**Kick-off: unmanned utility helicopter, 550 kg class**

A start-up that supplies forestry and pipeline crews beyond the road needs an unmanned helicopter. Its customers have signed for trials, so the first aircraft must reach them this season. We plan 12 a year.

What it has to do:
- Take off at 550 kg, with a rotor lift of 5,400 N. Carry 160 kg hung beneath it on short trips.
- Weigh 340 kg empty and hold 175 litres of petrol for long survey flights.
- Cruise at 100 km/h in gusts of 12 m/s, and carry a stabilised camera with a clear view ahead and down.
- Travel assembled on a trailer: at most 8 m long, 1.8 m wide and 2.7 m high to the top of the rotor head.
- Land on rough ground at 3 g. In a crash at 4 g forward, a full tank must stay put.
- Work from -20 to +40 °C in grit, rain and wet snow.
- Come down under control if the engine stops, and by parachute if control is lost at height. No single electrical fault may bring it down.

The engine is already on order: a turbocharged flat four of 85 kW that gives 340 N m at 2,400 rpm. Its output flange has six M8 holes on a 101.6 mm circle round a 47 mm spigot.

Crews service it in the field, so bearings, seals, screws and other wearing parts must be standard sizes that any stockist has.

Cost: €180,000 an aircraft in parts and labour. All tooling together must stay under €60,000, because the first year has to pay for it.

We are a general engineering shop with machining, sheet work, welding and plastics. Around us are regular suppliers for castings, forgings, laminates, mouldings, extrusions, gears, heat treatment, plating and electronics.

## Design

**What the flight asks of the power**

1. **Rotor of 6.27 m.** Hovering at 5,400 N over 30.9 m² takes 5,400 × √(5,400 / (2 × 1.225 × 30.9)) = 46 kW ideally, or 65 kW at 70% efficiency. The tail needs about 6 kW more, and the engine gives 85 kW. A 4.5 m rotor would need 91 kW for itself.

2. **Two blades on a teetering hub.** Parked fore and aft, they add nothing to the trailer width. A third blade would put tips 2.7 m out on each side and need folding. The hub teeters 8.5° each way, and the blades' axes hang 40 mm below the teeter axis.

3. **A belt, then one bevel pair.** The rotor turns at 2,400 × 14/62 = 542 rpm. A single belt stage to the mast would need a wheel of 180 × 62/14 = 800 mm, nearly the full width of the body. So a six-rib belt on equal 180 mm pulleys lifts the drive 467 mm, at 340 / 0.09 / 6 = 630 N a rib. A 14:62 bevel pair of module 4.5 then turns it upright. With 25 N m left for the tail, the rotor gets 315 × 62/14 = 1,400 N m; a hover needs about 1,150.

4. **Clutch below, freewheel above.** The centrifugal clutch passes 500 N m and lets the engine start unloaded. Two freewheels of 325 N m sit in the upper pulley, so both rotors stay geared together when the engine stops.

**Keeping grit out of the pitch controls**

5. **Swashplate under the gearbox.** Links round an open mast would stand in the snow. Here a 30 mm collective tube slides inside the mast, and a cyclic rod runs inside that tube. Outside are only the beam with its yoke and crank, two links and the blades' horns. Three servos of 20 N m on 45 mm arms lift with 3 × 444 N. The blades' own twist toward flat pitch takes about 400 N at 12°, at an estimated 0.026 kg m² a blade about its pitch axis.

6. **Metal blades.** An extruded 6063 spar and trailing strip, a foam core and 0.6 mm skins need two dies and no laminating mould. I estimate a pull of 55 kN a blade (about 60 kN with its grip). Five 10 mm pins in double shear carry it at 55,000 / (10 × 78.5) = 70 MPa. Spar and shank are reamed together after bonding, so that all five pins bear. The pins reach 3.35 mm into each of the spar's walls, which bear 55,000 / (10 × 10 × 3.35) = 164 MPa at the holes; their fatigue life is still to be worked out.

**Reaching the tail**

7. **A 100 × 2 mm boom with two struts.** With the tail rotor 3.4 m behind the mast, a main blade on its stop at full speed would clear its disc by an estimated 46 mm. At 3.7 m the discs lie 3,700 - 510 - 3,135 = 55 mm apart. At peak torque the tail pushes 340 × 62/14 / 3.7 = 407 N. Without help from the struts, the boom sees 111 MPa at its root screws, holes deducted. With their help, I estimate 3.1 kN in a strut: a 35 mm tube would buckle at 3.0 kN, ours of 40 × 1.5 mm at 4.6 kN.

8. **Tail shaft of 20 × 3 mm tube in three bearings.** Its longest span, 690 mm, whirls near 6,100 rpm; the shaft turns at 2,400. A 22:16 pair drives the tail rotor at 3,300 rpm. The tail servo pushes 20 / 0.04 = 500 N, or 950 N at peak.

**Carrying fuel, load and landings**

9. **Welded frame, mainly of 30 × 30 × 1.5 mm S355 tube.** It is sawn, jigged and welded without dies. Crush tubes line the clamping bolt holes. The rear stays unbolt, because the engine goes in from behind.

10. **Hardened cross tubes.** One leg carries 1,350 N at rest, 512 mm outside its clamp: 250 MPa, so about 750 MPa at 3 g. Plain S355 would bend at 1.4 g. We use 42CrMo4, hardened and tempered after bending. The clamps' caps have eyes for the slung load, 400 N each.

11. **Tank close ahead of the mast.** Batteries and parachute lie in the nose to balance engine and boom. A 40 × 80 × 3 mm bar holds the tank forward. At 4 g it takes 5.5 kN and bends at about 58 MPa.

**A shell and cases without expensive tools**

12. **Vacuum-formed panels.** Laminate would be lighter, but every panel would need a mould and days of handwork. Formed ASA needs only a simple tool; the panels round the engine are flame-retardant polycarbonate. Sheet formers carry them on rubber nuts.

13. **Gear cases machined from bar, plate and thick tube.** Castings would need a pattern for each case, for 12 sets a year.

**Two supplies for controls and fuel**

14. There are two 12 V buses, each with its battery, engine-driven source, power board, fuel pump and 28 V converter. Each servo has two motors, one on each converter. Autopilot and radio draw from both buses. The cooling fans run from the first bus only, since the second one's generator gives just 18 A.

15. Looms and oil hoses run outside the frame's struts through combs on two formers. Those for engine and tail cross the stainless firewall in silicone seals, and the tail's looms go on in straps outside the boom.

**Making**
- Lathe and mill: shafts, hub, grips, pulleys, cases. Mast, spindles and pinion are ground.
- Laser and press brake: formers, trays, firewall, fin core.
- Saw, bender and jigs: frame, skids, cross tubes, boom.
- Extrusion: spars, trailing strips, tailplane.
- Rotational moulding: the tank.
- Bought: engine, clutch, belt, bearings, freewheels, tail gears, servos, avionics, camera, parachute, radiator.

**Assembly**
1. Weld and paint the frame; fit tank floor and firewall.
2. Bring in the engine from behind; fit clutch, pulleys and belt.
3. Bolt on the gearbox with its mast and standpipe, then stays and landing gear.
4. Fit the mast's top bearing, hub, controls and swashplate.
5. Close the firewall; fit tank and formers.
6. Fit boom, struts, tail gearbox, tail rotor and fin.
7. Fit equipment, shell and blades; rig, track and balance.

For service, a stud re-tensions the belt, and five 5 mm shims come out from under each engine mount as it stretches. Hatches and most panels come off with M5 screws.

**Check against the brief**

The changes named below aren't in the model yet and hold up its release.
- 550 kg take-off, 5,400 N lift: met on power, at 65 + 6 = 71 of 85 kW; hover to be tested. It takes about 11° of the 12° of collective, and nearly all at +40 °C, so the blades need more travel or chord.
- 340 kg empty: missed. I estimate 364 kg, and the changes named here add to it. Will the buyer accept that, and at least 26 kg less fuel on slung flights, with the cargo hook's 2 kg?
- 160 kg slung: met, but at most about 550 - 364 - 160 - 2 = 24 kg of fuel then fits (32 litres, 15 of them reserve). The eyes have no release, so each aircraft needs a cargo hook for the sling, which isn't drawn yet. It weighs about 2 kg, has its own battery and is opened by radio.
- 175 litres: met as drawn, but 1% of scatter in the moulding's sizes is 5 litres, so the first tank must be gauged. Fuel that warms up needs room, and the trade leaves 2% as air, so the tank needs 175 / 0.98 = 179 litres. With its roof 5 mm lower it would hold about 178; as it is, it holds about 179. The filler's tube ends 20 mm under the roof: at about 175 litres the fuel backs up in it and stops the nozzle. The 4 litres above stay air, open to the vent through a 2 mm hole.
- Trailer: met, at 7.35 m long, 1.63 m wide and 2.42 m high with the controls at their top.
- Cruise, gusts and camera view: to be tested.
- 3 g landing and 4 g crash: on paper the tank bar holds (58 MPa; even 6063 yields at 170), and so do the cross tubes with four legs sharing the load (750 of about 900 MPa). On rough ground two legs may take it all, at 1,500 MPa, so the tubes need a stronger section. The full load paths are to be tested.
- Temperature, grit and snow: to be tested.
- Engine failure: provided for by the freewheels; to be tested.
- Single electrical fault: missed for cooling and in shared looms. All three fans hang on one bus, so its loss forces a landing before the engine overheats. A second fan finds no room under the radiator (2 × 305 = 610 mm on a core of 570 mm), so each fan's motor needs a second winding and control on the second bus. That bus needs a larger generator, still to be sized and agreed with the engine's maker. Controls and fuel have two supplies, but each servo's pair shares one loom and socket, and both ignitions' enable lines share a loom: these must be split. One power board for both buses could take autopilot and both pumps with it, so each bus has its own. One enable line could cut both ignitions, so each has its own line, with its own contact among the stop button's five. That is to be tested fault by fault, and so is the rotor brake, which must never close in flight. Two relays in series in its caliper, each held open by one live ignition line, keep it dead until both ignitions are cut.
- Parachute: to be tested. The rotor must stop first, in an estimated 3 s. A free fall of that time is 44 m, so it gives no help near the ground.
- Standard wear parts: met for bearings, belt, seals and ordinary screws; missed for the main rotor's six fitted bolts, whose ground shanks are made to length, and for the controls' bronze and acetal guides, the clutch drum and the brake disc, which we make ourselves. Will the buyer take these as a spares kit with each aircraft?
- Cost and tooling: not costed; parts, labour and every tool must be priced before release. Formed panels, extruded spars, milled cases and sawn frame tubes serve both aims.
- First aircraft this season, then 12 a year: not shown; lead times and shop hours must be planned.
- Engine flange: met, with six holes on 101.6 mm round a 47 mm recess.

Weak spots, of which the first two stay open:
- The balance moves from about 120 mm behind the mast when dry to 33 mm ahead with a full tank. Flown dry, that would use 5.9° of the 8° of cyclic, so every flight lands with 15 litres left, which keeps it to about 5°. If the 3° left won't do for cruise and gusts, the nose needs ballast.
- Full tail pitch may lean on the servo's peak torque; its load must be measured, and above 500 N it needs a stronger servo.
- The coupling hexagons, servo arms' squares and front link need fitting by hand in about half of a lot.
- A spar and its shank stay a pair for life.

design.py (build123d, millimetres) builds the pieces and their assembly, and ends with product, the parts list, where each made piece names the folder of its shop programs. Its other words: bodies: what moves as one, the first standing still; joins: how the copies of a body hold; joints: a tree, each at 0 in the pose drawn; stops: copies that meet at the end of a range; loops: pins that close a linkage; couples: gears, screws, belts and cables; cables: drawn only; order: each copy with the way it comes from, and how far; show: about six seconds of the product at work; carries: the load of its use; yearly: how many are made in a year; spec: the ratings, loads, sizes and flows of such a product; drives: what moves each axis; tools: tool points with their payload; balances: it walks, flies, swims or balances; tolerances: datums, sizes and fits that matter, by piece. Part 1 of 7:

FILE: design.py
"""Unmanned utility helicopter, 550 kg class. The mast stands on the z axis, the nose points to -y, the left side is +x."""
import contextlib
import functools
import math

from build123d import *


# Rotors, and the angles at which they stand
ROTOR_R, CHORD, BLADE_ROOT, BLADE_THICK, BLADE_WEB, BLADE_SKIN = 3135, 190, 780, 0.135, 4, 0.6
AZIMUTH, TEETER, CONE, PITCH = 30, 1.3, 3, 7
TAIL_R, TAIL_CHORD, TAIL_ROOT, TAIL_THICK, TAIL_WEB, TAIL_SKIN = 510, 95, 142, 0.15, 3, 0.5
TAIL_X, TAIL_Y, TAIL_LEAN, TAIL_PITCH = 195, 3700, 19, 6
TIP_CAP, SKIN_FROM = 2, 0.33  # the skins begin at this share of the chord
WEIGHT_D, WEIGHT_AT, STRIP_FROM = 10, 35, -122.5  # nose weight and trailing strip, from the quarter chord

# Main head: heights are taken from the teeter axis, spans along the feathering axis
TEETER_Z, UNDERSLING, TEETER_STOP = 2260, 40, 8.5
PRESS, SPIGOT, SHIM = 0.03, 0.2, 0.5  # a bearing's seat is so much under size, a large spigot so much under its bore; shims are chosen at assembly
HOT_PRESS = {90: 0.09, 72: 0.07}  # the main gearbox's cups are shrunk in, and stay tight in aluminium at 100 C
PIN_SEAT = {d: round(d - 0.01, 2) for d in (5, 6, 8)}  # reamed under size for the hardened dowels of the controls, which are 0.01 over
MAST_D, MAST_BORE, MAST_SEAT, MAST_FOOT, MAST_TOP = 50, 33, (34, 26), 1190, 35
BLOCK_HALF, CHEEK, HUB_FACE, HUB_FOOT, HUB_LAND, HUB_TOP, BUMPER_D = 40, 17, 88, 70, -6, 30, 56
BLOCK_FOOT, BLOCK_SEAT, BLOCK_TOP, TRUNNION_D, TRUNNION_SCREW = -37, -27, 23, 25, 32.5
TEETER_WASHER, BUMPER_FLANGE, BUMPER_SCREW = (26, 44, 1.5), 6, 34
SPLINE_MODULE, HEAD_TEETH, MAST_THREAD, TAB_WASHER = 1, 48, 45, 1.25
SPINDLE_D, SPINDLE_FROM, SPINDLE_BOLT, SPINDLE_BOLT_D = 40, 43, 65, 16
HORN_R, HORN_FROM, GRIP_FROM, GRIP_END, GRIP_D, GRIP_FLANGE, GRIP_FLAT, GRIP_PCD = 85, 90, 104, 355, 80, 96, 30, 82
GRIP_BEARING, GRIP_THRUST, GRIP_TIP_BEARING, GREASE_HOLE, GRIP_SLOT = 107, 126, 195, 175, 222
BLADE_BOLTS, SHANK, SHANK_FROM, SHANK_BACK, SHANK_FLARE = (260, 333), 22, 235, -62, 640
TANG, TONGUE, BLADE_PINS = (50, 17, 1030), (-34, -118, 900), range(830, 1011, 45)  # tang: wide, thick, end; tongue: front, back, end

# Pitch controls inside the mast, and the swashplate under the gearbox
TUBE_D, TUBE_WALL, ROD_D, ROD_WALL, COLLECTIVE = 30, 2, 22, 3, 12
ROD_STUB, STUB_BLEND, ROD_GUIDES, GUIDE_LONG = (17, 48), 1.5, (0.5, 0.2, 0.8), 20  # the guides lie at these shares of the tube's length
ANVIL_HOLE = 12  # through tube and yokes, for the punch and the anvil that press the cranks' pins
YOKE_SOCKET, YOKE_ROOM, YOKE_PIVOT, YOKE_GAP, CRANK, CRANK_RISE, CRANK_FOOT, CRANK_HALF = 20, 35, 60, 22, 22, 31, 12, 10.5
BEAM_Z, GIMBAL_Z, GIMBAL_HALF, SWASH_DROP, SWASH_R = TEETER_Z + 110, 1114, 45, 16.5, 85
STAR_D, STAR_PCD, RETAINER = 145, 135, 2.5
SERVO_WAYS, SERVO_ARM, SERVO_LINK, SERVO_OFFSET = (270, 0, 180), 45, 80, 24
SERVO_Z = GIMBAL_Z - SWASH_DROP + SERVO_LINK
SERVOS = {"Large": dict(half=22, back=74, deep=84, holes=(16, -66), screw=5, square=10, neck=8),
          "Small": dict(half=15, back=49, deep=56, holes=(10.5, -43), screw=4, square=8, neck=6)}

# Main gearbox: heights are taken from the pinion's axis, which is the boom's
BOOM_Z = 1310
MODULE, PINION_TEETH, CROWN_TEETH, FACE, SHIFT, BACKLASH = 4.5, 14, 62, 44, 0.4, 0.3
CASE_HALF, CASE_BORE, CASE_D, CASE_PCD, CASE_PAD, CASE_BOLTS = 59, 288, 322, 306, 154, (0, 45, 135, 180, 225, 270, 315)
GLASS_WAY, GLASS_Z, PROBE_Z, PICKUP_WAY, PICKUP_Z, PICKUP_REACH, PORT_R = 247.5, -12, -45, 292.5, -33, 20, 161
CROWN_BACK, CROWN_BORE, CROWN_PCD, CROWN_FLANGE = 50, 140, 160, 9
COLLAR_D, PILOT_D, CROWN_HUB, FOOT_TOP, CROWN_SPLINES, CROWN_SPLINE_TEETH, HOB_ROOM = 63, 58, (-64, 54), -16, (-12, 29), 54, 11
LOW_BEARING, HIGH_BEARING, SUMP_FOOT, SUMP_FLOOR, COVER_FLANGE, COVER_TOP, FOOT_PCD = -72, 62, -108, -79, 67, 95, 110
COVER_RIBS, COVER_BOSS, BREATHER_AT, DRAIN_AT, GREASE_Z, GREASE_RING = 16, 128, (0, -100), (0, 72), 87, 0.3
PINION_FRONT, PINION_REAR, QUILL_END, QUILL_PCD, QUILL_CAP_PCD, DRIVE_HEX = 147, 232, 246, 102, 80, 24
COUPLING, COUPLING_D, COUPLING_PCD, COUPLING_HUB, COUPLING_HEX = (264, 546), 100, 80, 46, 36  # between the shoulders of pinion and pulley shaft
PIPE_D, PIPE_WALL, PIPE_FOOT, PIPE_TOP, PIPE_SCREW = 80, 6, BOOM_Z + COVER_TOP + 10, 2018, 22

# Belt drive and engine
PULLEY_D, PULLEY_FROM, GROOVES, GROOVE_PITCH, BELT_LENGTH = 180, 612, 6, 15, 1500  # grooves to ISO 4183, section SPA
PULLEY_WIDE = (GROOVES - 1) * GROOVE_PITCH + 20
CENTRES = (BELT_LENGTH - math.pi * PULLEY_D) / 2
ENGINE_Y, ENGINE_Z, ENGINE_PCD, ENGINE_FEET, ENGINE_FOOT_X, ENGINE_FOOT_Z = 590, BOOM_Z - CENTRES, 101.6, (150, 490), 110, 665
CLUTCH_BEARINGS, FREEWHEELS, PILLOWS, PILLOW_H, PILLOW_BOLTS = (66, 101, 136), (626, 671), (578, 737), 42.9, 121
CLUTCH_D, CLUTCH_SHOES, CLUTCH_PLATE, DRUM_WALL, DRUM_WEB, DRUM_SPIGOT, DRUM_PCD = 210, (-26, 10), 4, 6, 7, 126, 142  # the shoes' ends are taken from the engine's flange
PULLEY_KEY, KEY_SCREW = 43, 48  # radii of the freewheels' outer key, and of the screws that keep it in
TENSION_Y, THROTTLE_Y, THROTTLE_Z = ENGINE_Y + CLUTCH_BEARINGS[2] + 8, 330, 950
TENSION_SEAT, TENSION_BAR, TENSION_WINDOW, TENSION_STUD, STUD_ENTRY = 150, 24, 80, 310, 13  # the stud enters the bearing beam so far
MOUNT_D, MOUNT_RUBBER, MOUNT_SHIM, MOUNT_SHIMS, ENGINE_FOOT, BLOWER_AT = 40, 20, 5, 5, 10, (135, 425, 905)
BRAKE_D, BRAKE_T, BRAKE_BOLTS, BRAKE_FOOT = 180, 5, (120, 150), 8

# Frame
RAIL, RAIL_WALL, STRUT_D, STRUT_WALL = 30, 1.5, 22, 1.5
LOW_X, LOW_Z, LOW_FROM, LOW_TO = 260, 605, -1090, 612
FLOOR_Z, DECK_Z, DECK = LOW_Z + RAIL / 2, BOOM_Z - PILLOW_H - RAIL, 8
TOP_X, TOP_Z, TOP_FROM, TOP_TO = 180, DECK_Z - RAIL / 2, -760, 762
LOW_MEMBERS, TOP_MEMBERS = (LOW_FROM + RAIL / 2, -810, -535, -270, 0, *ENGINE_FEET), (TOP_FROM + RAIL / 2, -175, 175)
LONG_RUN, LONG_STRUTS, SHORT_RUN, SHORT_STRUTS = 330, ((-1062, 1), (-466, 1)), 150, ((-535, -1), (52, -1), (92, 1))
STAYS, STRUT_FOOT_Y, STRUT_HEAD_Y, STAY_D, BOOM_STRUT_D, STAY_WALL, STAY_GAP = ((520, 335), (557, 742)), 594, 2730, 28, 40, 1.5, 34
DECK_SIDE_BOLT, DECK_END_BOLT, ROOT_PLATE, ROOT_PCD, ROOT_EAR, LUG_REACH = 60, 90, 10, 120, (88, -52), 22

# Landing gear
SKID_D, SKID_WALL, SKID_BEND, SKID_X, TOE_IN = 44.45, 2.5, 180, 748, 2
TOE_Y, TOE_ANGLE, TOE_RUN, HEEL_Y, HEEL_ANGLE, HEEL_RUN = -1020, 28, 125, 565, 14, 85
LEG_D, LEG_WALL, LEG_BEND, LEG_ANGLE, LEG_SEAT, LEG_BOLT = 41.28, 2.5, 130, 58, 40, 70
FRONT_GEAR, REAR_GEAR, CLAMP_BOLT = (-535, 548), (450, 500), 34  # y and z of the cross tubes
WHEEL_LUG_Y, WHEEL_LUG = 140, 24

# Boom and tail: places in the tail gearbox are taken from its centre
BOOM_D, BOOM_WALL, BOOM_FROM, BOOM_TO, BOOM_SCREW = 100, 2, TOP_TO + ROOT_PLATE + 10, TAIL_Y - 100, 47
BOOM_SEAT, ROOT_SPIGOT, TAIL_SPIGOT = 96.8, 130, 62  # both ends of the boom are honed to this bore
CARRIERS, TAIL_SHAFT, TAIL_HEX, TAIL_FLEX, FLEX_SEAT, TAIL_FLOAT = (1490, 2180, 2870), (804, 3559), 12, 56, 20, 4
CLAMP_WIDE, CLAMP_PAD, CLAMP_HOLE, POD_AERIAL_Y, GNSS_Y, WHIP_Y, FIN_CLAMPS = 20, 66, 12, 1440, 1810, 2600, (3525, 3582)
LOOM_STRAPS, LOOM_R, LOOM_WAY = (1010, 1650, 2110, 2500, 2800, 3060, 3320), 62, 225  # the tail's loom runs outside the boom, low on its right side
VIDEO_LEAD, GNSS_LEAD, WHIP_LEAD = POD_AERIAL_Y + 60, GNSS_Y + 38, WHIP_Y + 35
TAIL_MODULE, TAIL_WHEEL_TEETH, TAIL_PINION_TEETH, TAIL_FACE, TAIL_WHEEL_PIN, TAIL_PINION_PIN, TAIL_PINION_BACK = 3.5, 22, 16, 15, 39.5, 47, 53
TAIL_PORT, TAIL_PCD, WHEEL_PORT, WHEEL_PORT_END, WHEEL_PCD, TAIL_FLANGE = 66, 78, 84, 16, 110, 8  # the ports by which pinion and wheel go in
TAIL_CASE_FRONT, TAIL_CASE_SIDE, TAIL_CASE_BACK, TAIL_CASE_HALF, TAIL_CASE_RIB = 53, 50, 70, 48, 9
TAIL_HORN, TAIL_LINK, TAIL_SLIDE, TAIL_STOP, TAIL_BOLT, TAIL_TANG, TAIL_PINS = (26, 33), 62, 8, 8, 98, (26, 9, 217), (160, 180, 200)
TAIL_STUB, TAIL_THREAD, TAIL_GRIP_D, TAIL_GRIP_BORE, TAIL_GRIP_END, TANG_BLEND, TAIL_DRAIN = 17, 14, 50, 42, 112, 24, 9
RING_X, RING_D, RING_PIN, RING_PCD, FORK_REACH = 84, 56, 2.75, 49, 40

# Pod: y, height of the crown, half widths at roof edge, shoulder and waist, height of the waist, half width at the skirt
POD = [(-1620, 918, 232, 258, 262, 760, 250), (-1360, 1064, 220, 278, 292, 800, 278), (-1100, 1190, 206, 292, 328, 835, 320),
       (-840, 1296, 192, 303, 362, 870, 344), (-580, 1372, 180, 314, 392, 900, 360), (-320, 1418, 168, 322, 416, 925, 370),
       (-60, 1434, 160, 328, 432, 940, 374), (200, 1436, 154, 328, 440, 950, 374), (460, 1433, 146, 316, 428, 960, 364),
       (720, 1424, 124, 266, 346, 990, 298), (980, 1402, 80, 158, 200, 1030, 174), (1240, 1378, 42, 64, 76, 1080, 68)]
RIDGE = (0.7, 0.7, 0.7, 0.6, 0.4, 0.2, 0.08, 0.06, 0.06, 0.07, 0.1, 0.15)  # the share of the roof that the crown's blend takes, row by row
SKIN, SEAM, ARCH_SEAM, BELLY_Z, SKIRT_Z, TURN_UNDER = 2.5, 2, 8, 595, 650, 45
NOSE_Y, NOSE_SEAM, HOOD_HALF, HOOD_END, POD_END = -1440, -1442, 222, -162, 1170
NOSE_FACE, NOSE_EDGE, NOSE_BLENDS = [(-1553, 500), (-1575, 810), (-1470, 1090)], 30, (100, 400, 110, 48, 1200)
NOSE_SCREWS, NOSE_PAD_Y, DIMPLE_D = [(x, z) for x in (-195, 195) for z in (665, 825)], -1554, 22
ARCH = [(-720, 560), (-560, 765), (-326, 890), (96, 992), (505, 1014), (950, 1000)]
REAR_EDGE = [(540, BELLY_Z), (840, 934), (1028, 1166), (POD_END, 1252)]
COWL_SEAM, COWL_NOTCH = [(HOOD_END, 1500), (HOOD_END, 1345), (150, 900)], (-75, 200, 1424)
HATCH = [(-470, 950), (-440, 1190), (-130, 1235), (-5, 1040)]
DOOR = [(-1396, 804), (-1396, 968), (-1292, 1010), (-1129, 1010), (-1129, 804)]  # the parachute's way out, on the left side only
DOOR_LAP = 8
VENT = [(500, 770), (548, 690), (720, 950)]  # the engine's cooling air leaves here
SERVICE_AT, SERVICE, SERVICE_LEAN, SERVICE_LAP, SERVICE_PITCH, CHARGE_AT, EARTH_AT = (-690, 965), 160, 17, 14, (46, 64), (-745, 1125), (-790, 700)  # on the left side only
GRILLE_SLOTS, GRILLE_PITCH, GRILLE_WIDTH, GRILLE_LONG, GRILLE_AT = 6, 59, 28, 535, (0, -1042, 1202)
HATCH_TILT, DOOR_TILT, SERVICE_TILT, GRILLE_TILT = (0, 20, 4), (0, 11, 7.5), (0, 12, 7), (-24, 0, 0)  # these turns lay hatch, door and service panel square to x, and the grille square to z

# Formers: y, and each tab with its panel, its height z or its distance x from the middle, and whether it points forward (1) or aft (-1)
FORMER, TAB_WIDE, TAB_REACH, WELL_FLANGE = 2, 26, 22, 1.5
FORMERS = {"nose": (NOSE_Y, [("side", "z", 700, -1), ("side", "z", 890, -1), ("hood", "x", 140, -1)]),
           "front": (-410, [("engine cover", "z", 700, 1), ("engine cover", "z", 795, 1), ("side", "z", 905, 1), ("hatch", "z", 1005, -1), ("hatch", "z", 1150, -1), ("side", "z", 1262, 1), ("hood", "x", 176, 1)]),
           "middle": (HOOD_END + 1, [("engine cover", "z", 700, 1), ("engine cover", "z", 885, 1), ("side", "z", 975, 1), ("hatch", "z", 1065, 1), ("hatch", "z", 1180, 1), ("side", "z", 1285, 1), ("cowl", "x", 190, -1), ("hood", "x", 100, 1)]),
           "rear": (470, [("engine cover", "z", 700, 1), ("engine cover", "z", 930, 1), ("cowl", "z", 1080, 1), ("cowl", "z", 1260, 1), ("cowl", "x", 185, 1), ("cowl", "x", 122, -1)]),
           "tail": (TOP_TO + ROOT_PLATE + FORMER, [("cowl", "z", 1235, -1), ("cowl", "x", 150, -1), ("cowl", "x", 60, -1)])}
ARCHES = ("front", "middle", "rear")

# Mast fairing. Pylon: z, front, back, half width. Intake: y, floor, roof, half width
PYLON = [(1380, -150, 500, 166), (1520, -135, 380, 130), (1660, -105, 245, 92), (1800, -66, 112, 58)]
INTAKE = [(-260, 1494, 1636, 147), (-40, 1482, 1634, 144), (180, 1456, 1600, 128), (400, 1420, 1544, 94), (620, 1404, 1472, 36)]
DRAFTS = (8, 22)  # the widest lines of pylon and intake lie so far past the seam, for draft
FAIRING_TOP, FAIRING_FRONT, FAIRING_END, FAIRING_WALL = 1780, -220, 590, 2
FAIRING_FOOT = [(FAIRING_FRONT, 1434), (-120, 1434), (-20, 1426), (100, 1424), (250, 1428), (450, 1434), (FAIRING_END, 1434)]
RIBS, RIB_PCD, COLLAR, RIB_COLLAR_D = {"lower": (1480, (-20, 270)), "upper": (1774, (-22, 70))}, 94, 28, 106  # height of each rib's top, y of its tabs
FAN_Y, FAN_D, FAN_HOLES = 160, 150, 69  # the gearbox's fan, on the lower rib

# Fin: z, leading edge, chord, half thickness
FIN = [(850, 3725, 115, 9), (1265, 3478, 226, 17), (1355, 3478, 226, 17), (2010, 3785, 135, 9)]
FIN_CORE, FIN_WALL, FIN_TOP, GLUE_LINE = 3, 2, 2022, 0.1
FIN_X = -CLAMP_PAD - FIN[1][3] - FIN_CORE
PLANE_SPAN, PLANE_CHORD, PLANE_Y, PLANE_PORTS, PLANE_SCREWS = 480, 130, 3788, ((22, 8), (82, 6.5)), ((42, 26), (64, 26), (42, 42), (64, 42))
SPUR_AT, SPUR_LEAN, SPUR_D, SPUR_RUN, SPUR_R, SPUR_BEND, SPUR_END = (3750, 892), 30, 10, 125, 60, 85, 40

# Fuel, cooling and equipment
# The tank stands as high and as far aft as the frame allows, and batteries and parachute lie in the nose, so that the weight stays under the mast as fuel burns
TANK_FROM, TANK_TO, TANK_STEP, TANK_TOP, TANK_LOW, TANK_HALF, TANK_R, TANK_WALL = -900, -6, -175, 1183, 1020, (233, 164), 35, 3.5
TANK_BEVEL, TANK_PAD, PAD_Z, SENDER_AT = (80, 100), (260, 40, 10), 680, (-60, -460)
TANK_BAR = (40, 80, 3)  # a box section: deep, high, wall
TANK_BAR_Y = TANK_FROM - TANK_PAD[2] - TANK_BAR[0] / 2
TANK_Z, FILLER_Y, OUTLET, RETURN, TANK_STRAPS, FLOOR_SCREW_X = FLOOR_Z + 1.5, -560, (-90, 672), (15, 960), (-690, -330), 230  # outlet: y and z, in the right side
WALL_Y, WALL_T, WALL_BOLT_X, OIL_AT, PUMPS_AT = RAIL / 2, 1.5, 180, (133, 830), ((-335, 770), (-335, 960))
OIL_D, OIL_SPAN, OIL_X, OIL_Y, OIL_NECK_X = 134, (718, 1000), 158, 89.5, 193
WING_T, WING_SCREWS, FUEL_WAY, COOLANT = 1, ((191, 660), (160, 1018)), (PUMPS_AT[0][0], 1085), (284, 990)
WALL_TOP, WALL_BEND, TUNNEL_T, TUNNEL_HALF, TUNNEL_SCREWS, TUNNEL_BOLTS, TUNNEL_LEAD = TANK_LOW + 10, 2, 0.6, 163, (-135, 0, 135), ((-60, 31), (60, 31)), 150
CHUTE_Z, CHUTE_HALF, CHUTE_RAIL, BRIDLE_Y, BRIDLE_EYE, BRIDLE_LUG = 806, 220, 5, -120, 17, 5  # the bridle's lugs stand over the heads of two struts
TRAY_FROM, TRAY_TO, PLATE_TO, TRAY_HALF, TRAY_BOLTS = NOSE_Y + 6, TANK_BAR_Y - TANK_BAR[0] / 2 - 5, -991, 240, (-1410, -1106)
BATTERY, BATTERY_Y, BATTERY_Z, BATTERY_FOOT = (181, 77, 167), -1484, 623, 205
BOXES = {"Autopilot": (-82, -1172, 100, 62), "Converter": (82, -1172, 100, 48), "Second converter": (0, -1025, 100, 48), "Data radio": (-82, -1284, 60, 36)}  # x, y, length, height
BOX_WIDE, BOX_EAR = 120, 68
BOARD, BOARD_AT, BOARD_STEP, BOARD_HOLES = (86, 100, 1.6), (96, -1304), 45, [(x, y) for x in (-39, 39) for y in (-45, 45)]  # each bus has its own board, so far to one side of that place
BOARD_PLUGS = {"bus A": (-40, -37), "avionics A": (-17, -37), "radio A": (-66, -37), "control": (18, -37), "bus B": (61, -37), **{name: (26 * k - 65, 37) for k, name in enumerate(("pump A", "lamp", "fans", "avionics", "radio", "pump B"))}}
STOP_AT, MASTER_AT, CONTACTOR_AT = (-150, -1372), (-40, -1372), (36, -1392)
RADIATOR_POSTS, RADIATOR_Z, RADIATOR_BOLT = [(x, -1110) for x in (-208, 208)], 1090, -705
CORE, CORE_DROP, CORE_FAN, DUCT = (370, 570, 40), 42, (305, -10), 12  # the core lies so far under the grille, and foam walls seal it to the hood
CAMERA_Y, CAMERA_Z, CAMERA_D, CAMERA_PAN, CRADLE_Z, CRADLE_POST, CRADLE_PCD = -1090, 420, 180, 150, 521, (62, 78), 92
LAMP_DROP, LAMP_LENS = 55, 40
LAMP_AT, PITOT_AT, ALTIMETER_AT, AERIAL_AT = (145, -1372), (216, -1415), (-150, -1255), (-178, -365)
TRAY, TRAY_Z, PLATE_Z, PLATE_HALF = 3, FLOOR_Z + 3, FLOOR_Z - RAIL - 3, 235
FUSE_STUDS, COOLER_PORTS, COOLANT_PORT = {"plus": -18, "starter": -36}, ((168, -75), (168, 20)), (168, 75)

# Looms and hoses run aft in lanes outside the frame's struts, through combs on two formers: side, height and diameter of each
LANE, COMB, COMBED = 264, 6, ("front", "middle")
LANES = {"oil back": (1, 850, 12), "oil out": (1, 870, 12), "fans": (1, 887, 6), "satnav": (1, 900, 4), "tail servo": (1, 910, 5), "throttle": (1, 925, 5), "front servo": (1, 940, 6), "left servo": (1, 950, 6), "pickup": (1, 960, 4),
         "generator": (-1, 825, 5), "charge": (-1, 836, 8), "earth": (-1, 850, 8), "starter": (-1, 864, 8), "pump B": (-1, 877, 5), "engine": (-1, 890, 10), "video": (-1, 905, 4), "transponder": (-1, 915, 4), "pump A": (-1, 925, 5), "right servo": (-1, 935, 6),
         "whip": (-1, 945, 4), "level": (-1, 954, 4), "probe": (-1, 963, 4)}
WALLED = ("oil back", "oil out", "fans", "satnav", "tail servo", "throttle", "left servo", "generator", "charge", "earth", "starter", "engine", "video", "transponder")  # these pass the firewall
COMB_SCREWS = [(LANE + 24, z) for z in (880, 920)]

# Pillow block UCP206
PILLOW_BLOCK_H = PILLOW_H  # shaft height
PILLOW_BLOCK_L = 165  # length of the foot
PILLOW_BLOCK_A = 48  # width of the foot
PILLOW_BLOCK_E = PILLOW_BOLTS  # bolt spacing
PILLOW_BLOCK_HOLE = 17  # bolt slot width
PILLOW_BLOCK_SLOT = 21  # bolt slot length
PILLOW_BLOCK_G = 17  # foot thickness at the bolts
PILLOW_BLOCK_TOP = 84  # height in all
PILLOW_BLOCK_BODY = 31  # width of the housing round the bearing
PILLOW_BLOCK_BORE = 30  # shaft diameter
PILLOW_BLOCK_SEAT = 62  # ball seat of the insert
PILLOW_BLOCK_B = 38.1  # inner ring's length
PILLOW_BLOCK_SHORT = 15.9  # inner ring from the middle to its short end
PILLOW_BLOCK_BO = 19  # insert's outer ring width
PILLOW_BLOCK_RIM = 39.7  # inner ring's outside
PILLOW_BLOCK_GRUB = 6  # two grub screws, 120 degrees apart
PILLOW_BLOCK_KEY = 3  # hexagon key for them
PILLOW_BLOCK_END = 5  # grub screws from the long end


# ---------------------------------------------------------------- features that many pieces use
UP = (Align.CENTER, Align.CENTER, Align.MIN)
X, Y, Z = Vector(1, 0, 0), Vector(0, 1, 0), Vector(0, 0, 1)
COARSE = {3: 0.5, 4: 0.7, 5: 0.8, 6: 1, 8: 1.25, 10: 1.5, 12: 1.75, 16: 2}
SIDES = (1, -1)


def sin(degrees):
    return math.sin(math.radians(degrees))


def cos(degrees):
    return math.cos(math.radians(degrees))


def tan(degrees):
    return math.tan(math.radians(degrees))


def at(point, way=Z, across=None):
    """A place whose z points along way, and whose x along across."""
    way = Vector(way).normalized()
    across = Vector(across) if across is not None else (Y if abs(way.X) > 0.9 else X)
    return Plane(Vector(point), x_dir=across - way * across.dot(way), z_dir=way).location


def way_of(place):
    return Plane(place).z_dir


def mirrored(place):
    """The same place on the other side of the aircraft."""
    flip = lambda v: Vector(-v.X, v.Y, v.Z)
    return at(flip(place.position), flip(way_of(place)), flip(Plane(place).x_dir))


def circle_of(d, count, z=0, start=0, way=Z):
    """Places on a bolt circle about z."""
    return [Rot(0, 0, start + 360 * k / count) * at((d / 2, 0, z), way) for k in range(count)]


def round_about(d, count, z, start=0):
    """Places on a cylinder about z that look outward."""
    return circle_of(d, count, z, start, X)


def block(xs, ys, zs, mode=Mode.ADD, r=0, about=Axis.Z):
    box = Solid.make_box(xs[1] - xs[0], ys[1] - ys[0], zs[1] - zs[0], Plane((xs[0], ys[0], zs[0])))
    add(box.fillet(r, box.edges().filter_by(about)) if r else box, mode=mode)


def barrel(a, b, d, mode=Mode.ADD):
    a, b = Vector(a), Vector(b)
    add(Solid.make_cylinder(d / 2, (b - a).length, Plane(a, z_dir=b - a)), mode=mode)


def drill(places, d, depth, above=3):
    """Holes that go down from each place."""
    if places:
        add([Solid.make_cylinder(d / 2, depth + above, Plane(p).offset(-depth)) for p in (q.location if isinstance(q, Plane) else q for q in places)], mode=Mode.SUBTRACT)


def rounded_polygon(points, r):
    """A polygon whose corners have the radius r, or that which a point gives as its third number."""
    area = sum(a[0] * b[1] - a[1] * b[0] for a, b in zip(points, [*points[1:], points[0]]))
    with BuildSketch() as shape:
        Polygon(*[p[:2] for p in (points if area > 0 else points[::-1])], align=None)
        for p in points:
            if radius := p[2] if len(p) > 2 else r:
                fillet(shape.vertices().sort_by_distance((p[0], p[1], 0))[0], radius)
    return shape.sketch


def tapped(places, d, depth, pitch=None):
    """Blind tapped holes: the thread, and the core hole under it."""
    pitch = pitch or COARSE[d]
    drill(places, d, depth)
    drill(places, round(d - pitch + 0.001, 1), depth + 2.5 * pitch)


def through(points, d, way=Z, reach=200):
    drill([at(Vector(p) + Vector(way) * reach, way) for p in points], d, 2 * reach)


def turned(start, outside, inside=(), edge=0.5, mode=Mode.ADD):
    """A body about z, from z = start. Each step of outside and inside is (d, to z), or a cone (d, d at its end, to z); a bore of 0 is solid.
    Square edges that stand out get a lead-in."""
    def side(steps):
        points, z = [], start
        for step in steps:
            points += [Vector(step[0] / 2, z), Vector(step[-2] / 2, step[-1])]
            z = step[-1]
        return points

    ring = side(outside) + side(inside or [(0, outside[-1][-1])])[::-1]
    ring = [p for p, q in zip(ring, ring[1:] + ring[:1]) if (p - q).length > 1e-6]
    outline = []
    for a, p, b in zip(ring[-1:] + ring, ring, ring[1:] + ring[:1]):
        u, v = (p - a).normalized(), (b - p).normalized()
        c = min(edge, (p - a).length * 0.4, (b - p).length * 0.4)
        outline += [p - u * c, p + v * c] if edge and p.X > 0 and u.cross(v).Z > 0.999 else [p]
    add(Solid.revolve(Face(Wire.make_polygon([(p.X, 0, p.Y) for p in outline])), 360, Axis.Z), mode=mode)


def prism(sketch, plane, low, high, mode=Mode.ADD):
    """The sketch, laid on the plane, from low to high along the plane's normal."""
    add([Solid.extrude(plane.offset(low) * face, plane.z_dir * (high - low)) for face in sketch.faces()], mode=mode)


def hexagon(flats):
    return Face(Wire.make_polygon([(flats / math.sqrt(3) * cos(60 * k), flats / math.sqrt(3) * sin(60 * k)) for k in range(6)]))


def hull(*circles):
    """A band drawn anticlockwise round circles (x, y, r)."""
    runs = []
    for (x0, y0, r0), (x1, y1, r1) in zip(circles, circles[1:] + circles[:1]):
        way = math.degrees(math.atan2(y1 - y0, x1 - x0) - math.acos((r0 - r1) / math.hypot(x1 - x0, y1 - y0)))
        runs.append((way, Vector(x0 + r0 * cos(way), y0 + r0 * sin(way)), Vector(x1 + r1 * cos(way), y1 + r1 * sin(way))))
    edges = []
    for (way, a, b), (on, c, _), (x, y, r) in zip(runs, runs[1:] + runs[:1], circles[1:] + circles[:1]):
        mid = way + (on - way) % 360 / 2
        edges += [Edge.make_line(a, b), Edge.make_three_point_arc(b, (x + r * cos(mid), y + r * sin(mid)), c)]
    return Face(Wire(edges))


def both_sides(points):
    """An outline from its +x half, which runs upward."""
    return [*points, *[(-p[0], *p[1:]) for p in points[::-1] if p[0]]]


def flange(a, b, angle, length, t, r):
    """Bends a flange up (down, if the angle is negative) on the edge a to b of a sheet that lies from z = 0 to t. The sheet lies left of the edge.
    Gives the place at the flange's end, in the middle of its former underside, with x along the edge and y onward."""
    a, b = Vector(a), Vector(b)
    along, s = (b - a).normalized(), math.copysign(1, angle)
    out = along.cross(Z)
    centre = a + Z * (t + r if s > 0 else -r)
    spot = lambda radius, turn: centre + (out * sin(turn) - Z * (s * cos(turn))) * radius
    turn = abs(angle)
    run = (out * cos(turn) + Z * (s * sin(turn))) * length
    bend = lambda radius: Edge.make_three_point_arc(spot(radius, 0), spot(radius, turn / 2), spot(radius, turn))
    leg = Wire.make_polygon([spot(r, turn), spot(r, turn) + run, spot(r + t, turn) + run, spot(r + t, turn)], close=False)
    add(Solid.extrude(Face(Wire([bend(r), *leg.edges(), bend(r + t), Edge.make_line(spot(r, 0), spot(r + t, 0))])), b - a))
    return at(spot(r + t if s > 0 else r, turn) + run + (b - a) / 2, run.cross(along), -along)


def strip(points, wide, t, radii):
    """A strip bent along a line of (x, z) points, which is the middle of its thickness; radii are inside."""
    ways = [(Vector(q) - Vector(p)).normalized() for p, q in zip(points, points[1:])]
    normals = [Vector(-w.Y, w.X) for w in ways]
    shifts = [normals[0], *((m + n) / (1 + m.dot(n)) for m, n in zip(normals, normals[1:])), normals[-1]]
    lefts = [u.cross(v).Z > 0 for u, v in zip(ways, ways[1:])]
    face = lambda k: [(*tuple(Vector(p) + s * (k * t / 2))[:2], r) for p, s, r in zip(points, shifts, [0, *(r + t * (left != (k > 0)) for r, left in zip(radii, lefts)), 0])]
    prism(rounded_polygon(face(-1) + face(1)[::-1], 0), Plane.XZ, -wide / 2, wide / 2)


def box_tube(w, h, wall, length):
    block((-w / 2, w / 2), (-h / 2, h / 2), (0, length), r=wall + 0.5)
    block((wall - w / 2, w / 2 - wall), (wall - h / 2, h / 2 - wall), (0, length), Mode.SUBTRACT, r=0.5)


def round_tube(d, wall, length):
    turned(0, [(d, length)], [(d - 2 * wall, length)], edge=0)


def bent(start, heading, toward, moves, d, wall=0):
    """Rod or tube along straights (a length) and bends (angle, radius), all in one plane."""
    p, h, t, edges = Vector(start), Vector(heading), Vector(toward), []
    for move in moves:
        if isinstance(move, tuple):
            spot = lambda a: p + h * (move[1] * sin(a)) + t * (move[1] * (1 - cos(a)))
            edges.append(Edge.make_three_point_arc(p, spot(move[0] / 2), spot(move[0])))
            p, h, t = spot(move[0]), h * cos(move[0]) + t * sin(move[0]), t * cos(move[0]) - h * sin(move[0])
        else:
            edges.append(Edge.make_line(p, p + h * move))
            p = p + h * move
    end = Plane(Vector(start), x_dir=Vector(toward), z_dir=Vector(heading))
    add(Solid.sweep(Face(Wire.make_circle(d / 2, end), [Wire.make_circle(d / 2 - wall, end)] if wall else []), Wire(edges)))
    return at(p, h)


def keyway(d, wide, deep, z0, z1, way=0):
    """A round-ended keyseat to DIN 6885 in a shaft about z."""
    prism(hull((0, z0 + wide / 2, wide / 2), (0, z1 - wide / 2, wide / 2)), Plane.YZ.rotated((0, 0, way)), d / 2 - deep, d, Mode.SUBTRACT)


def hexagon_end(flats, z0, z1):
    """Cuts the shaft to a hexagon between z0 and z1."""
    prism(Face(Wire.make_circle(flats), [hexagon(flats).outer_wire()]), Plane.XY, z0, z1, Mode.SUBTRACT)


def splines(teeth, low, high, play=0.0):
    """The outline of a shaft's involute splines, from low to high modules off the pitch circle; with play, that of the bore."""
    pitch = SPLINE_MODULE * teeth / 2
    involute = lambda r: math.degrees(math.tan(a := math.acos(pitch * cos(20) / r)) - a)
    flank = [(r, 90 / teeth + involute(pitch) - involute(r) + math.degrees(play / r)) for r in (pitch + SPLINE_MODULE * h for h in (low, 0, high))]
    tooth = [(r, -half) for r, half in flank] + flank[::-1]
    return Wire.make_polygon([(r * cos(360 * k / teeth + turn), r * sin(360 * k / teeth + turn)) for k in range(teeth) for r, turn in tooth])


def splined_bore(teeth):
    return Face(splines(teeth, -0.9, 1.15, 0.04))


def spline_d(teeth, height):
    """The diameter so many modules off the splines' pitch circle."""
    return SPLINE_MODULE * (teeth + 2 * height)


# ---------------------------------------------------------------- shell


def pod_corners(row):
    """Half a section of the pod, from the open belly up to the crown."""
    _, crown, roof, shoulder, waist, waist_z, skirt = row
    roof_z = crown - 0.09 * roof
    return [Vector(p) for p in ((skirt - TURN_UNDER * 1.6, SKIRT_Z - 120), (skirt, SKIRT_Z), (waist, waist_z), (shoulder, roof_z - 0.42 * (roof_z - waist_z)), (roof, roof_z), (0, crown))]


def pod_section(k, wall):
    """Row k as facets with blended corners; with a wall, each facet lies that far in, square to itself."""
    here, before, after = POD[k], POD[max(k - 1, 0)], POD[min(k + 1, len(POD) - 1)]
    corners, a, b = pod_corners(here), pod_corners(before), pod_corners(after)
    lines = []
    for i in range(5):
        along = (corners[i + 1] - corners[i]).normalized()
        inward = Vector(-along.Y, along.X)
        slope = (b[i] + b[i + 1] - a[i] - a[i + 1]).dot(inward) / 2 / (after[0] - before[0])
        lines.append((corners[i] + inward * wall * math.hypot(1, slope), along))
    meet = [p + d * ((q - p).cross(e).Z / d.cross(e).Z) for (p, d), (q, e) in zip(lines, lines[1:] + [(Vector(), Vector(0, 1))])]
    half = [lines[0][0] - lines[0][1] * 4 * wall, *meet]
    ring = [Vector(p.X, here[0], p.Y) for p in half] + [Vector(-p.X, here[0], p.Y) for p in half[-2::-1]]
    edges, last = [], ring[0]
    for i, share in enumerate((0.2, 0.48, 0.48, 0.26, RIDGE[k], 0.26, 0.48, 0.48, 0.2), 1):
        back, on = ring[i - 1] - ring[i], ring[i + 1] - ring[i]
        blend = share * min(back.length, on.length)
        start, end = ring[i] + back.normalized() * blend, ring[i] + on.normalized() * blend
        edges += [Edge.make_line(last, start), Edge.make_bezier(start, ring[i], end)]
        last = end
    return Wire([*edges, Edge.make_line(last, ring[-1]), Edge.make_line(ring[-1], ring[0])])


@functools.cache
def pod(wall=0):
    return Solid.make_loft([pod_section(k, wall) for k in range(len(POD))])


@functools.cache
def pod_skin():
    return pod() - pod(SKIN)


@functools.cache
def nose(wall=0):
    """The blunt end of the pod: its facets run on to a round-edged face with four dimples."""
    first, second = ([Vector(p.X, row[0], p.Y) for p in pod_corners(row)] for row in POD[:2])
    corners = [p + (q - p) * ((NOSE_Y - p.Y) / (q.Y - p.Y)) for p, q in zip(first, second)]
    face = rounded_polygon([NOSE_FACE[0], (*NOSE_FACE[1], 150), NOSE_FACE[2], (NOSE_FACE[2][0], 1200), (NOSE_Y + 20, 1200), (NOSE_Y + 20, NOSE_FACE[0][1])], 0)
    with BuildPart() as body:
        block((-400, 400), (-1650, NOSE_Y + 10), (BELLY_Z - 25, 1200))
        for i in range(5):
            n = (second[i] + second[i + 1] - first[i] - first[i + 1]).cross(corners[i + 1] - corners[i])
            for side in (1, -1):
                split(bisect_by=Plane((side * corners[i].X, NOSE_Y, corners[i].Z), z_dir=(side * n.X, n.Y, n.Z)).offset(-wall), keep=Keep.BOTTOM)
        for corner, radius in zip(corners[1:], NOSE_BLENDS):
            along = ShapeList(e for e in body.edges() if abs((e % 0).Y) > 0.5)
            fillet({min(along, key=lambda e: e.distance_to((side * corner.X, NOSE_Y, corner.Z))) for side in (1, -1)}, radius - wall)
        with BuildSketch(Plane.YZ):
            add(face)
            if wall:
                offset(amount=-wall)
        extrude(amount=400, both=True, mode=Mode.INTERSECT)
        front = [f for f in body.faces() if f.normal_at().Y < -0.85]
        fillet([e for f in front for e in f.edges() if sum(e in g.edges() for g in front) == 1 and (e @ 0.5).Z > BELLY_Z - 24], NOSE_EDGE - wall)
        with Locations(*[Plane((x, NOSE_PAD_Y + wall, z), z_dir=(0, -1, 0)) for x, z in NOSE_SCREWS]):
            Cone(DIMPLE_D / 2 + 0.58 * wall, DIMPLE_D / 2 + 0.58 * wall + 23, 40, align=UP, mode=Mode.SUBTRACT)
    return body.part


def make_nose_cap():
    with BuildPart() as cap:
        add(nose())
        add(nose(SKIN), mode=Mode.SUBTRACT)
        split(bisect_by=Plane.XZ.offset(SEAM / 2 - NOSE_SEAM))
        split(bisect_by=Plane.XY.offset(BELLY_Z))
        drill([Plane((x, NOSE_PAD_Y, z), z_dir=(0, -1, 0)) for x, z in NOSE_SCREWS], 6.6, 10)
    return cap.part


def under_arch(rise):
    """Side view of all that lies under the arched seam."""
    with BuildSketch() as zone:
        with BuildLine():
            arch = Spline(*[(y - rise / 2, z + rise) for y, z in ARCH])
            Polyline(arch @ 1, ((arch @ 1).X, 400), ((arch @ 0).X, 400), arch @ 0)
        make_face()
    return zone.sketch


def cowl_notch():
    """For the standpipe and the intake's air."""
    front, back, floor = COWL_NOTCH
    return rounded_polygon([(front, floor), (back, floor), (back, floor + 100), (front, floor + 100)], 42)


def door_outline():
    return rounded_polygon(DOOR, 25)


def service_outline(lap=0):
    return Pos(SERVICE_AT) * Rot(0, 0, SERVICE_LEAN) * rounded_polygon(both_sides([(SERVICE / 2 + lap, k * (SERVICE / 2 + lap)) for k in (-1, 1)]), 22 + lap)


def service_sockets(wall=SKIN + GLUE_LINE):
    spots = [(Pos(SERVICE_AT) * Rot(0, 0, SERVICE_LEAN) * Pos(k * SERVICE_PITCH[0], j * SERVICE_PITCH[1] / 2)).position for j in SIDES for k in (-1, 0, 1)]
    return [hit(pod(wall), (0, p.X, p.Y), X) for p in spots]


def charge_socket():
    return hit(pod(), (0, *CHARGE_AT), X)


def earth_socket():
    return hit(pod(), (0, *EARTH_AT), X)


def panel_outline(name):
    """Side view of each side panel."""
    ahead = lambda gap: [(NOSE_SEAM + SEAM / 2, BELLY_Z), (NOSE_SEAM + SEAM / 2, 1500), *[(y + gap, z) for y, z in COWL_SEAM], (COWL_SEAM[-1][0] + gap, BELLY_Z)][::-1]
    whole = [(NOSE_Y + 10, BELLY_Z), *REAR_EDGE, (POD_END, 1500), (NOSE_Y + 10, 1500)]
    hatch, notch = rounded_polygon(HATCH, 25), cowl_notch()
    with BuildSketch() as outline:
        if name == "hatch":
            add(hatch)
            offset(amount=-SEAM)
        elif name == "engine cover":
            Polygon(*whole, align=None)
            add(under_arch(0), mode=Mode.INTERSECT)
            add(rounded_polygon(VENT, 14), mode=Mode.SUBTRACT)
        elif name == "side":
            Polygon(*ahead(-SEAM / 2), align=None)
            add([under_arch(ARCH_SEAM), hatch], mode=Mode.SUBTRACT)
        else:
            Polygon(*whole, align=None)
            Polygon(*ahead(SEAM / 2), align=None, mode=Mode.SUBTRACT)
            add(under_arch(ARCH_SEAM), mode=Mode.SUBTRACT)
            add(notch, mode=Mode.SUBTRACT)
    return outline.sketch


@functools.cache
def panel(name):
    """A panel of the left side, cut from the pod's skin."""
    outline, screws = Plane.YZ.offset(HOOD_HALF + SEAM if name == "side" else SEAM / 4) * panel_outline(name), panel_screws(name)
    with BuildPart() as piece:
        extrude(outline, 500, dir=(1, 0, 0))
        add(pod_skin(), mode=Mode.INTERSECT)
        drill(screws, 5.5, 8)
    return piece.part


GRILLE = Pos(GRILLE_AT) * Rot(*GRILLE_TILT).inverse()


def grille():
    with BuildSketch() as slots:
        with GridLocations(GRILLE_PITCH, 0, GRILLE_SLOTS, 1):
            RectangleRounded(GRILLE_WIDTH, GRILLE_LONG, 11)
    return GRILLE * slots.sketch


def seen_square(outline, tilt):
    """The edge of a panel on the left side, seen square to it."""
    view = Plane(Rot(*tilt).inverse() * at((0, 0, 0), X))
    seen = lambda p: view.to_local_coords(hit(pod(), (0, p.X, p.Y), X).position)
    return view * Face(Wire([Edge.make_spline([(q.X, q.Y) for q in map(seen, edge.positions([k / 4 for k in range(5)]))]) for edge in outline.edges()]))


def hatch_outline():
    return seen_square(panel_outline("hatch"), HATCH_TILT)


def door_edge():
    return seen_square(offset(door_outline(), DOOR_LAP), DOOR_TILT)


def service_edge():
    return seen_square(service_outline(SERVICE_LAP), SERVICE_TILT)


def aerial_foot():
    return hit(pod(), (*AERIAL_AT, 900), Z)


def filler_mouth():
    return hit(pod(), (0.01, FILLER_Y, 900), Z)


def filler_hole():
    """Seen square to the grille."""
    return at(filler_mouth().position, way_of(GRILLE)) * Face(Wire.make_circle(31))


def make_hood():
    slots, screws, foot, mouth = grille(), panel_screws("hood"), aerial_foot(), filler_hole()
    with BuildPart() as hood:
        block((-HOOD_HALF, HOOD_HALF), (NOSE_SEAM + SEAM / 2, HOOD_END - SEAM / 2), (900, 1500))
        add(pod_skin(), mode=Mode.INTERSECT)
        extrude(slots, 60, both=True, mode=Mode.SUBTRACT)
        extrude(mouth, 30, both=True, mode=Mode.SUBTRACT)
        drill(screws + [mirrored(s) for s in screws], 5.5, 8)
        drill([foot], 10, 8)
    return hood.part


def left_side_outline():
    return panel_outline("side") - door_outline() - service_outline()


def make_left_side():
    with BuildPart() as side:
        add(panel("side"))
        for window in (door_outline(), service_outline()):
            prism(window, Plane.YZ, 0, 500, Mode.SUBTRACT)
        drill([charge_socket(), earth_socket()], 22.5, 8)
    return side.part


def make_service_panel():
    """Bonded behind its window; it carries the sockets for the ground crew."""
    outline = service_edge()
    with BuildPart() as piece:
        extrude(outline, 900, both=True)
        split(bisect_by=Plane.YZ)
        add(pod(SKIN + GLUE_LINE), mode=Mode.INTERSECT)
        add(pod(2 * SKIN + GLUE_LINE), mode=Mode.SUBTRACT)
        drill(service_sockets(), 22.5, 8)
    return piece.part


def make_parachute_door():
    """Lies over its window on a bead of sealant, which the rocket tears."""
    outline = door_edge()
    with BuildPart() as door:
        extrude(outline, 900, both=True)
        split(bisect_by=Plane.YZ)
        add(pod(-GLUE_LINE - SKIN), mode=Mode.INTERSECT)
        add(pod(-GLUE_LINE), mode=Mode.SUBTRACT)
    return door.part


def make_right_side():
    return mirror(panel("side"), Plane.YZ)


def make_left_cowl():
    return panel("cowl")


def make_right_cowl():
    return mirror(panel("cowl"), Plane.YZ)


def make_left_engine_cover():
    return panel("engine cover")


def make_right_engine_cover():
    return mirror(panel("engine cover"), Plane.YZ)


@functools.cache
def make_left_hatch():
    outline, screws = hatch_outline(), panel_screws("hatch")
    with BuildPart() as hatch:
        extrude(outline, 900, both=True)
        split(bisect_by=Plane.YZ.offset(HOOD_HALF))
        add(pod_skin(), mode=Mode.INTERSECT)
        drill(screws, 5.5, 8)
    return hatch.part


def make_right_hatch():
    return mirror(make_left_hatch(), Plane.YZ)


def oval(plane, u0, u1, half, widest, wall_front=0, wall_back=0, wall_side=0):
    """An egg from u0 to u1 along the plane's x, widest at that share of its length."""
    mid, spots = u0 + widest * (u1 - u0), []
    for c, s in ((cos(22.5 * k), sin(22.5 * k)) for k in range(16)):
        long, wall = (u1 - mid, wall_back) if c > 0 else (mid - u0, wall_front)
        out = Vector(c / long, s / half).normalized()
        spots.append(Vector(mid + long * c, half * s) - out * (wall * out.X ** 2 + wall_side * out.Y ** 2))
    return Wire([Edge.make_spline([plane.from_local_coords(p) for p in spots], periodic=True, parameters=list(range(17)))])


@functools.cache
def fairing(wall=0):
    """The left side of the pylon round the standpipe, and of the air intake that runs through it."""
    pylon = Solid.make_loft([oval(Plane((-DRAFTS[0], 0, z), x_dir=(0, -1, 0), z_dir=(0, 0, 1)), -back, -front, half + DRAFTS[0], 0.62, wall * 1.4, wall, wall * 1.05) for z, front, back, half in PYLON])
    intake = Solid.make_loft([oval(Plane((-DRAFTS[1], y, 0), x_dir=(0, 0, -1), z_dir=(0, 1, 0)), -roof, -floor, half + DRAFTS[1], 0.7, wall * 1.03, wall, wall * 1.02) for y, floor, roof, half in INTAKE])
    return pylon + intake


def fairing_outline():
    with BuildSketch() as outline:
        Polygon(*FAIRING_FOOT, (FAIRING_END, FAIRING_TOP), (FAIRING_FRONT, FAIRING_TOP), align=None)
    return outline.sketch


@functools.cache
def make_left_fairing():
    outline, screws = Plane.YZ.offset(SEAM / 4) * fairing_outline(), fairing_screws()
    with BuildPart() as half:
        extrude(outline, 300, dir=(1, 0, 0))
        add(fairing(), mode=Mode.INTERSECT)
        add(fairing(FAIRING_WALL), mode=Mode.SUBTRACT)
        drill(screws, 5.5, 8)
    return half.part


def make_right_fairing():
    return mirror(make_left_fairing(), Plane.YZ)


@functools.cache
def make_nose_post():
    with BuildPart() as post:
        turned(0, [(14, NOSE_POST)])
        tapped([at((0, 0, NOSE_POST)), at((0, 0, 0), -Z)], 6, 14)
    return post.part


# ---------------------------------------------------------------- formers, which carry the shell on rubber well nuts
NOSE_POST = NOSE_Y - FORMER - NOSE_PAD_Y - SKIN


def hit(body, start, way):
    """The place where a ray from inside leaves the body; its z looks outward."""
    point, normal = max(body.find_intersection_points(Axis(start, way)), key=lambda found: found[0].dot(way))
    return at(point, normal if normal.dot(way) > 0 else -normal)


@functools.cache
def tab_seats(name):
    """Where the tabs on a former's left side meet the inside of the shell."""
    y, tabs = FORMERS[name]
    return [hit(pod(SKIN), (0, y - 1 - s * TAB_REACH, value) if along == "z" else (value, y - 1 - s * TAB_REACH, 900), X if along == "z" else Z) for _, along, value, s in tabs]


@functools.cache
def rib_seats(name):
    z, ys = RIBS[name]
    return [hit(fairing(FAIRING_WALL), (0, y, z - 1 - TAB_REACH), X) for y in ys]

@functools.cache
def panel_screws(name):
    return [seat * Pos(0, 0, (hit(pod(), seat.position, way_of(seat)).position - seat.position).length + 0.02) for former, (_, tabs) in FORMERS.items() for tab, seat in zip(tabs, tab_seats(former)) if tab[0] == name]


def fairing_screws():
    return [seat * Pos(0, 0, FAIRING_WALL) for name in RIBS for seat in rib_seats(name)]


def former_place(name):
    return at((0, FORMERS[name][0], 0), -Y, X)


def rib_place(name):
    return Pos(0, 0, RIBS[name][0] - FORMER)


def tabbed(place, seats, before, after):
    """A web whose edge runs from the points before, past a tab for each seat, to the points after, and back down the other side. Each tab lies parallel to the shell."""
    r, half, tabs = FORMER + 0.5, [], []
    for seat in (place.inverse() * s * Pos(0, 0, -WELL_FLANGE) for s in seats):
        n, p = way_of(seat), seat.position
        s, out = math.copysign(1, p.Z), Vector(n.X, n.Y).normalized()
        along, centre_z = Z.cross(out), FORMER + r if s > 0 else -r
        edge = out * ((p.dot(n) - r - FORMER - centre_z * n.Z) / n.dot(out)) + along * p.dot(along)
        angle = math.degrees(math.atan2(n.dot(out), -s * n.Z))
        tabs.append((edge - along * (TAB_WIDE / 2), edge + along * (TAB_WIDE / 2), s * angle, (p - edge - Z * centre_z).dot(out * cos(angle) + Z * (s * sin(angle))) + 11, seat))
        half += [(q.X, q.Y) for q in tabs[-1][:2]]
    prism(rounded_polygon(both_sides([*before, *half, *after]), 0), Plane.XY, 0, FORMER)
    for a, b, angle, length, seat in tabs:
        flange(a, b, angle, length, FORMER, r)
        flange((-b.X, b.Y), (-a.X, a.Y), angle, length, FORMER, r)
        drill([seat, mirrored(seat)], 10, FORMER + 1, above=1)


def arch_bolts():
    return [(k * (x + RAIL / 2 + LUG_REACH), z) for k in SIDES for x, z in ((LOW_X, LOW_Z), (TOP_X, TOP_Z))]


def arch(name):
    seats, low, high = tab_seats(name), LOW_X + RAIL / 2 + 7, TOP_X + RAIL / 2 + 7
    waist, crown = max(s.position.X for s in seats) - 62, hit(pod(SKIN), (1, FORMERS[name][0], 900), Z).position.Z - (48 if name == "middle" else 62)
    with BuildPart() as former:
        tabbed(former_place(name), seats, [(low + 30, LOW_Z - 13)], [])
        prism(rounded_polygon(both_sides([(low, 560), (low, 650, 60), (waist, 880, 200), (waist - 25, 1060, 150), (high + 25, 1185, 20), (high, 1200, 10), (high, 1262, 60), (110, crown, 60)]), 0), Plane.XY, 0, FORMER, Mode.SUBTRACT)
        through(arch_bolts(), 6.6)
        for k in SIDES * (name in COMBED):
            block(sorted((k * (LANE + 14), k * (waist + 8))), (COMB_SCREWS[0][1] - 10, COMB_SCREWS[1][1] + 10), (0, FORMER), r=6)
            through([(k * x, z) for x, z in COMB_SCREWS], 4.5)
    return former.part


def make_front_former():
    return arch("front")


def make_middle_former():
    return arch("middle")


def make_rear_former():
    return arch("rear")


def make_nose_former():
    with BuildPart() as former:
        tabbed(former_place("nose"), tab_seats("nose"), [(215, BELLY_Z - 2)], [])
        prism(rounded_polygon(both_sides([(170, 650), (170, 860), (120, 955)]), 25), Plane.XY, 0, FORMER, Mode.SUBTRACT)
        through(NOSE_SCREWS, 6.6)
        through([(k * DECK_END_BOLT, LOW_Z) for k in SIDES], 9)
    return former.part


def make_tail_former():
    with BuildPart() as former:
        tabbed(former_place("tail"), tab_seats("tail"), [(190, 1205)], [])
        through([(0, BOOM_Z)], 144)
        through([(k * 130, 1290) for k in SIDES], 56)
        through([(k * ROOT_EAR[0], BOOM_Z + ROOT_EAR[1]) for k in SIDES], 6.6)
    return former.part


def fan_screws():
    return [(k * FAN_HOLES, FAN_Y + j * FAN_HOLES) for k in SIDES for j in SIDES]


def rib(name, before, after):
    with BuildPart() as piece:
        tabbed(rib_place(name), rib_seats(name), before, after)
        through([(0, 0, 0)], PIPE_D + 1)
        drill(circle_of(RIB_PCD, 3, FORMER, 90), 4.5, FORMER)
        if name == "lower":
            through([(0, FAN_Y, 0)], FAN_D)  # the intake's air goes down here
            through(fan_screws(), 4.5)
    return piece.part


def make_lower_rib():
    return rib("lower", [(50, -75)], [(60, 300)])


def make_upper_rib():
    return rib("upper", [(20, -60)], [(16, 116)])


def probe_seat():
    return at((0, -RIB_COLLAR_D / 2, COLLAR / 2), -Y)


@functools.cache
def make_rib_collar():
    with BuildPart() as collar:
        turned(0, [(RIB_COLLAR_D, COLLAR)], [(PIPE_D + 0.1, COLLAR)], edge=1)
        tapped(circle_of(RIB_PCD, 3, 0, 90, -Z), 4, 10)
        drill([*round_about(RIB_COLLAR_D, 3, COLLAR / 2), probe_seat()], 6, 16)
    return collar.part


# ---------------------------------------------------------------- frame


def both_ways(half, by):
    """Two places along a cross member, by so much to each side of the aircraft's middle."""
    return [half - RAIL / 2 + k * by for k in SIDES]


# A tube is welded in and dressed flush wherever a bolt clamps through the frame
CRUSH_TUBES = {6: ("Small crush tube", 10, 1.5), 8: ("Crush tube", 12, 1.5), 12: ("Large crush tube", 18, 2), 16: ("Tension crush tube", 20, 1.5)}
# For each tube of the frame: the bolts' size, their direction, and their places along it
FRAME_BOLTS = {"Lower longeron": [(8, Y, [y + k * CLAMP_BOLT - LOW_FROM for y, _ in (FRONT_GEAR, REAR_GEAR) for k in SIDES] + [TANK_BAR_Y - LOW_FROM]), (6, Y, [y - LOW_FROM for y in TANK_STRAPS]),
                                  (8, X, [y - LOW_FROM for y in (STAYS[0][0], STAYS[1][0], STRUT_FOOT_Y)])],
               "Upper longeron": [(8, Y, [y - TOP_FROM for y in (RADIATOR_BOLT, -DECK_SIDE_BOLT, DECK_SIDE_BOLT)]), (8, X, [y - TOP_FROM for _, y in STAYS])],
               "Firewall member": [(6, X, both_ways(LOW_X, WALL_BOLT_X))],
               "Engine member": [(8, Y, both_ways(LOW_X, ENGINE_FOOT_X))],
               "Short member": [(8, Y, both_ways(TOP_X, DECK_END_BOLT))],
               "Nose rail": [(6, Y, [y - NOSE_Y for y in TRAY_BOLTS])],
               "Bearing beam": [(12, Y, both_ways(TOP_X + RAIL, PILLOW_BOLTS / 2)), (8, Y, [TOP_X + RAIL / 2 + x for x in BRAKE_BOLTS])]}


def crush_holes(name):
    for d, way, places in FRAME_BOLTS[name]:
        through([(0, 0, z) for z in places], round(CRUSH_TUBES[d][1] + 0.1, 1), way)


def crush_tube(d):
    with BuildPart() as tube:
        round_tube(*CRUSH_TUBES[d][1:], RAIL)
    return tube.part


@functools.cache
def make_small_crush_tube():
    return crush_tube(6)


@functools.cache
def make_crush_tube():
    return crush_tube(8)


@functools.cache
def make_large_crush_tube():
    return crush_tube(12)


def make_tension_crush_tube():
    return crush_tube(16)


def rail(name, length):
    with BuildPart() as tube:
        box_tube(RAIL, RAIL, RAIL_WALL, length)
        crush_holes(name)
    return tube.part


@functools.cache
def make_lower_longeron():
    return rail("Lower longeron", LOW_TO - LOW_FROM)


@functools.cache
def make_upper_longeron():
    return rail("Upper longeron", TOP_TO - TOP_FROM)


@functools.cache
def make_floor_member():
    with BuildPart() as tube:
        box_tube(RAIL, RAIL, RAIL_WALL, 2 * LOW_X - RAIL)
        through([(0, 0, z) for z in both_ways(LOW_X, FLOOR_SCREW_X)], 3.4, Y)
    return tube.part


def make_firewall_member():
    return rail("Firewall member", 2 * LOW_X - RAIL)


@functools.cache
def make_engine_member():
    return rail("Engine member", 2 * LOW_X - RAIL)


@functools.cache
def make_short_member():
    with BuildPart() as tube:
        add(rail("Short member", 2 * TOP_X - RAIL))
        through([(0, 0, TOP_X - RAIL / 2 + x) for x in TUNNEL_SCREWS], 3.4, X)
    return tube.part


@functools.cache
def make_nose_rail():
    return rail("Nose rail", LOW_FROM - NOSE_Y)


@functools.cache
def make_rail_end():
    half = RAIL / 2 - RAIL_WALL - 0.1
    with BuildPart() as end:
        block((-half, half), (-half, half), (0, 10), r=2)
        through([(0, 0, 0)], 8)
    return end.part


@functools.cache
def make_bearing_beam():
    half = TOP_X + RAIL / 2
    with BuildPart() as tube:
        box_tube(50, RAIL, 2.5, 2 * half)
        crush_holes("Bearing beam")
        through([(TENSION_Y - PILLOWS[1], 0, half)], CRUSH_TUBES[16][1] + 0.1, Y)
    return tube.part


def strut_sizes(run):
    """Length between the longerons, and angle from upright."""
    lean, rise = math.hypot(run, LOW_X - TOP_X), TOP_Z - RAIL / 2 - FLOOR_Z
    return math.hypot(lean, rise), math.degrees(math.atan2(lean, rise))


def strut(run):
    length, angle = strut_sizes(run)
    with BuildPart() as tube:
        turned(-20, [(STRUT_D, length + 20)], [(STRUT_D - 2 * STRUT_WALL, length + 20)], edge=0)
        split(bisect_by=Plane((0, 0, 0), z_dir=(sin(angle), 0, cos(angle))))
        split(bisect_by=Plane((0, 0, length), z_dir=(sin(angle), 0, cos(angle))), keep=Keep.BOTTOM)
        drill([at((0, STRUT_D / 2, length / 2), Y)], 3, 4)  # vent for the weld
    return tube.part


@functools.cache
def make_long_strut():
    return strut(LONG_RUN)


@functools.cache
def make_short_strut():
    return strut(SHORT_RUN)


@functools.cache
def make_former_lug():
    with BuildPart() as lug:
        prism(rounded_polygon([(0, -12), (LUG_REACH + 12, -12, 8), (LUG_REACH + 12, 12, 8), (0, 12)], 0), Plane.XY, 0, 3)
        through([(LUG_REACH, 0, 0)], 6.6)
    return lug.part
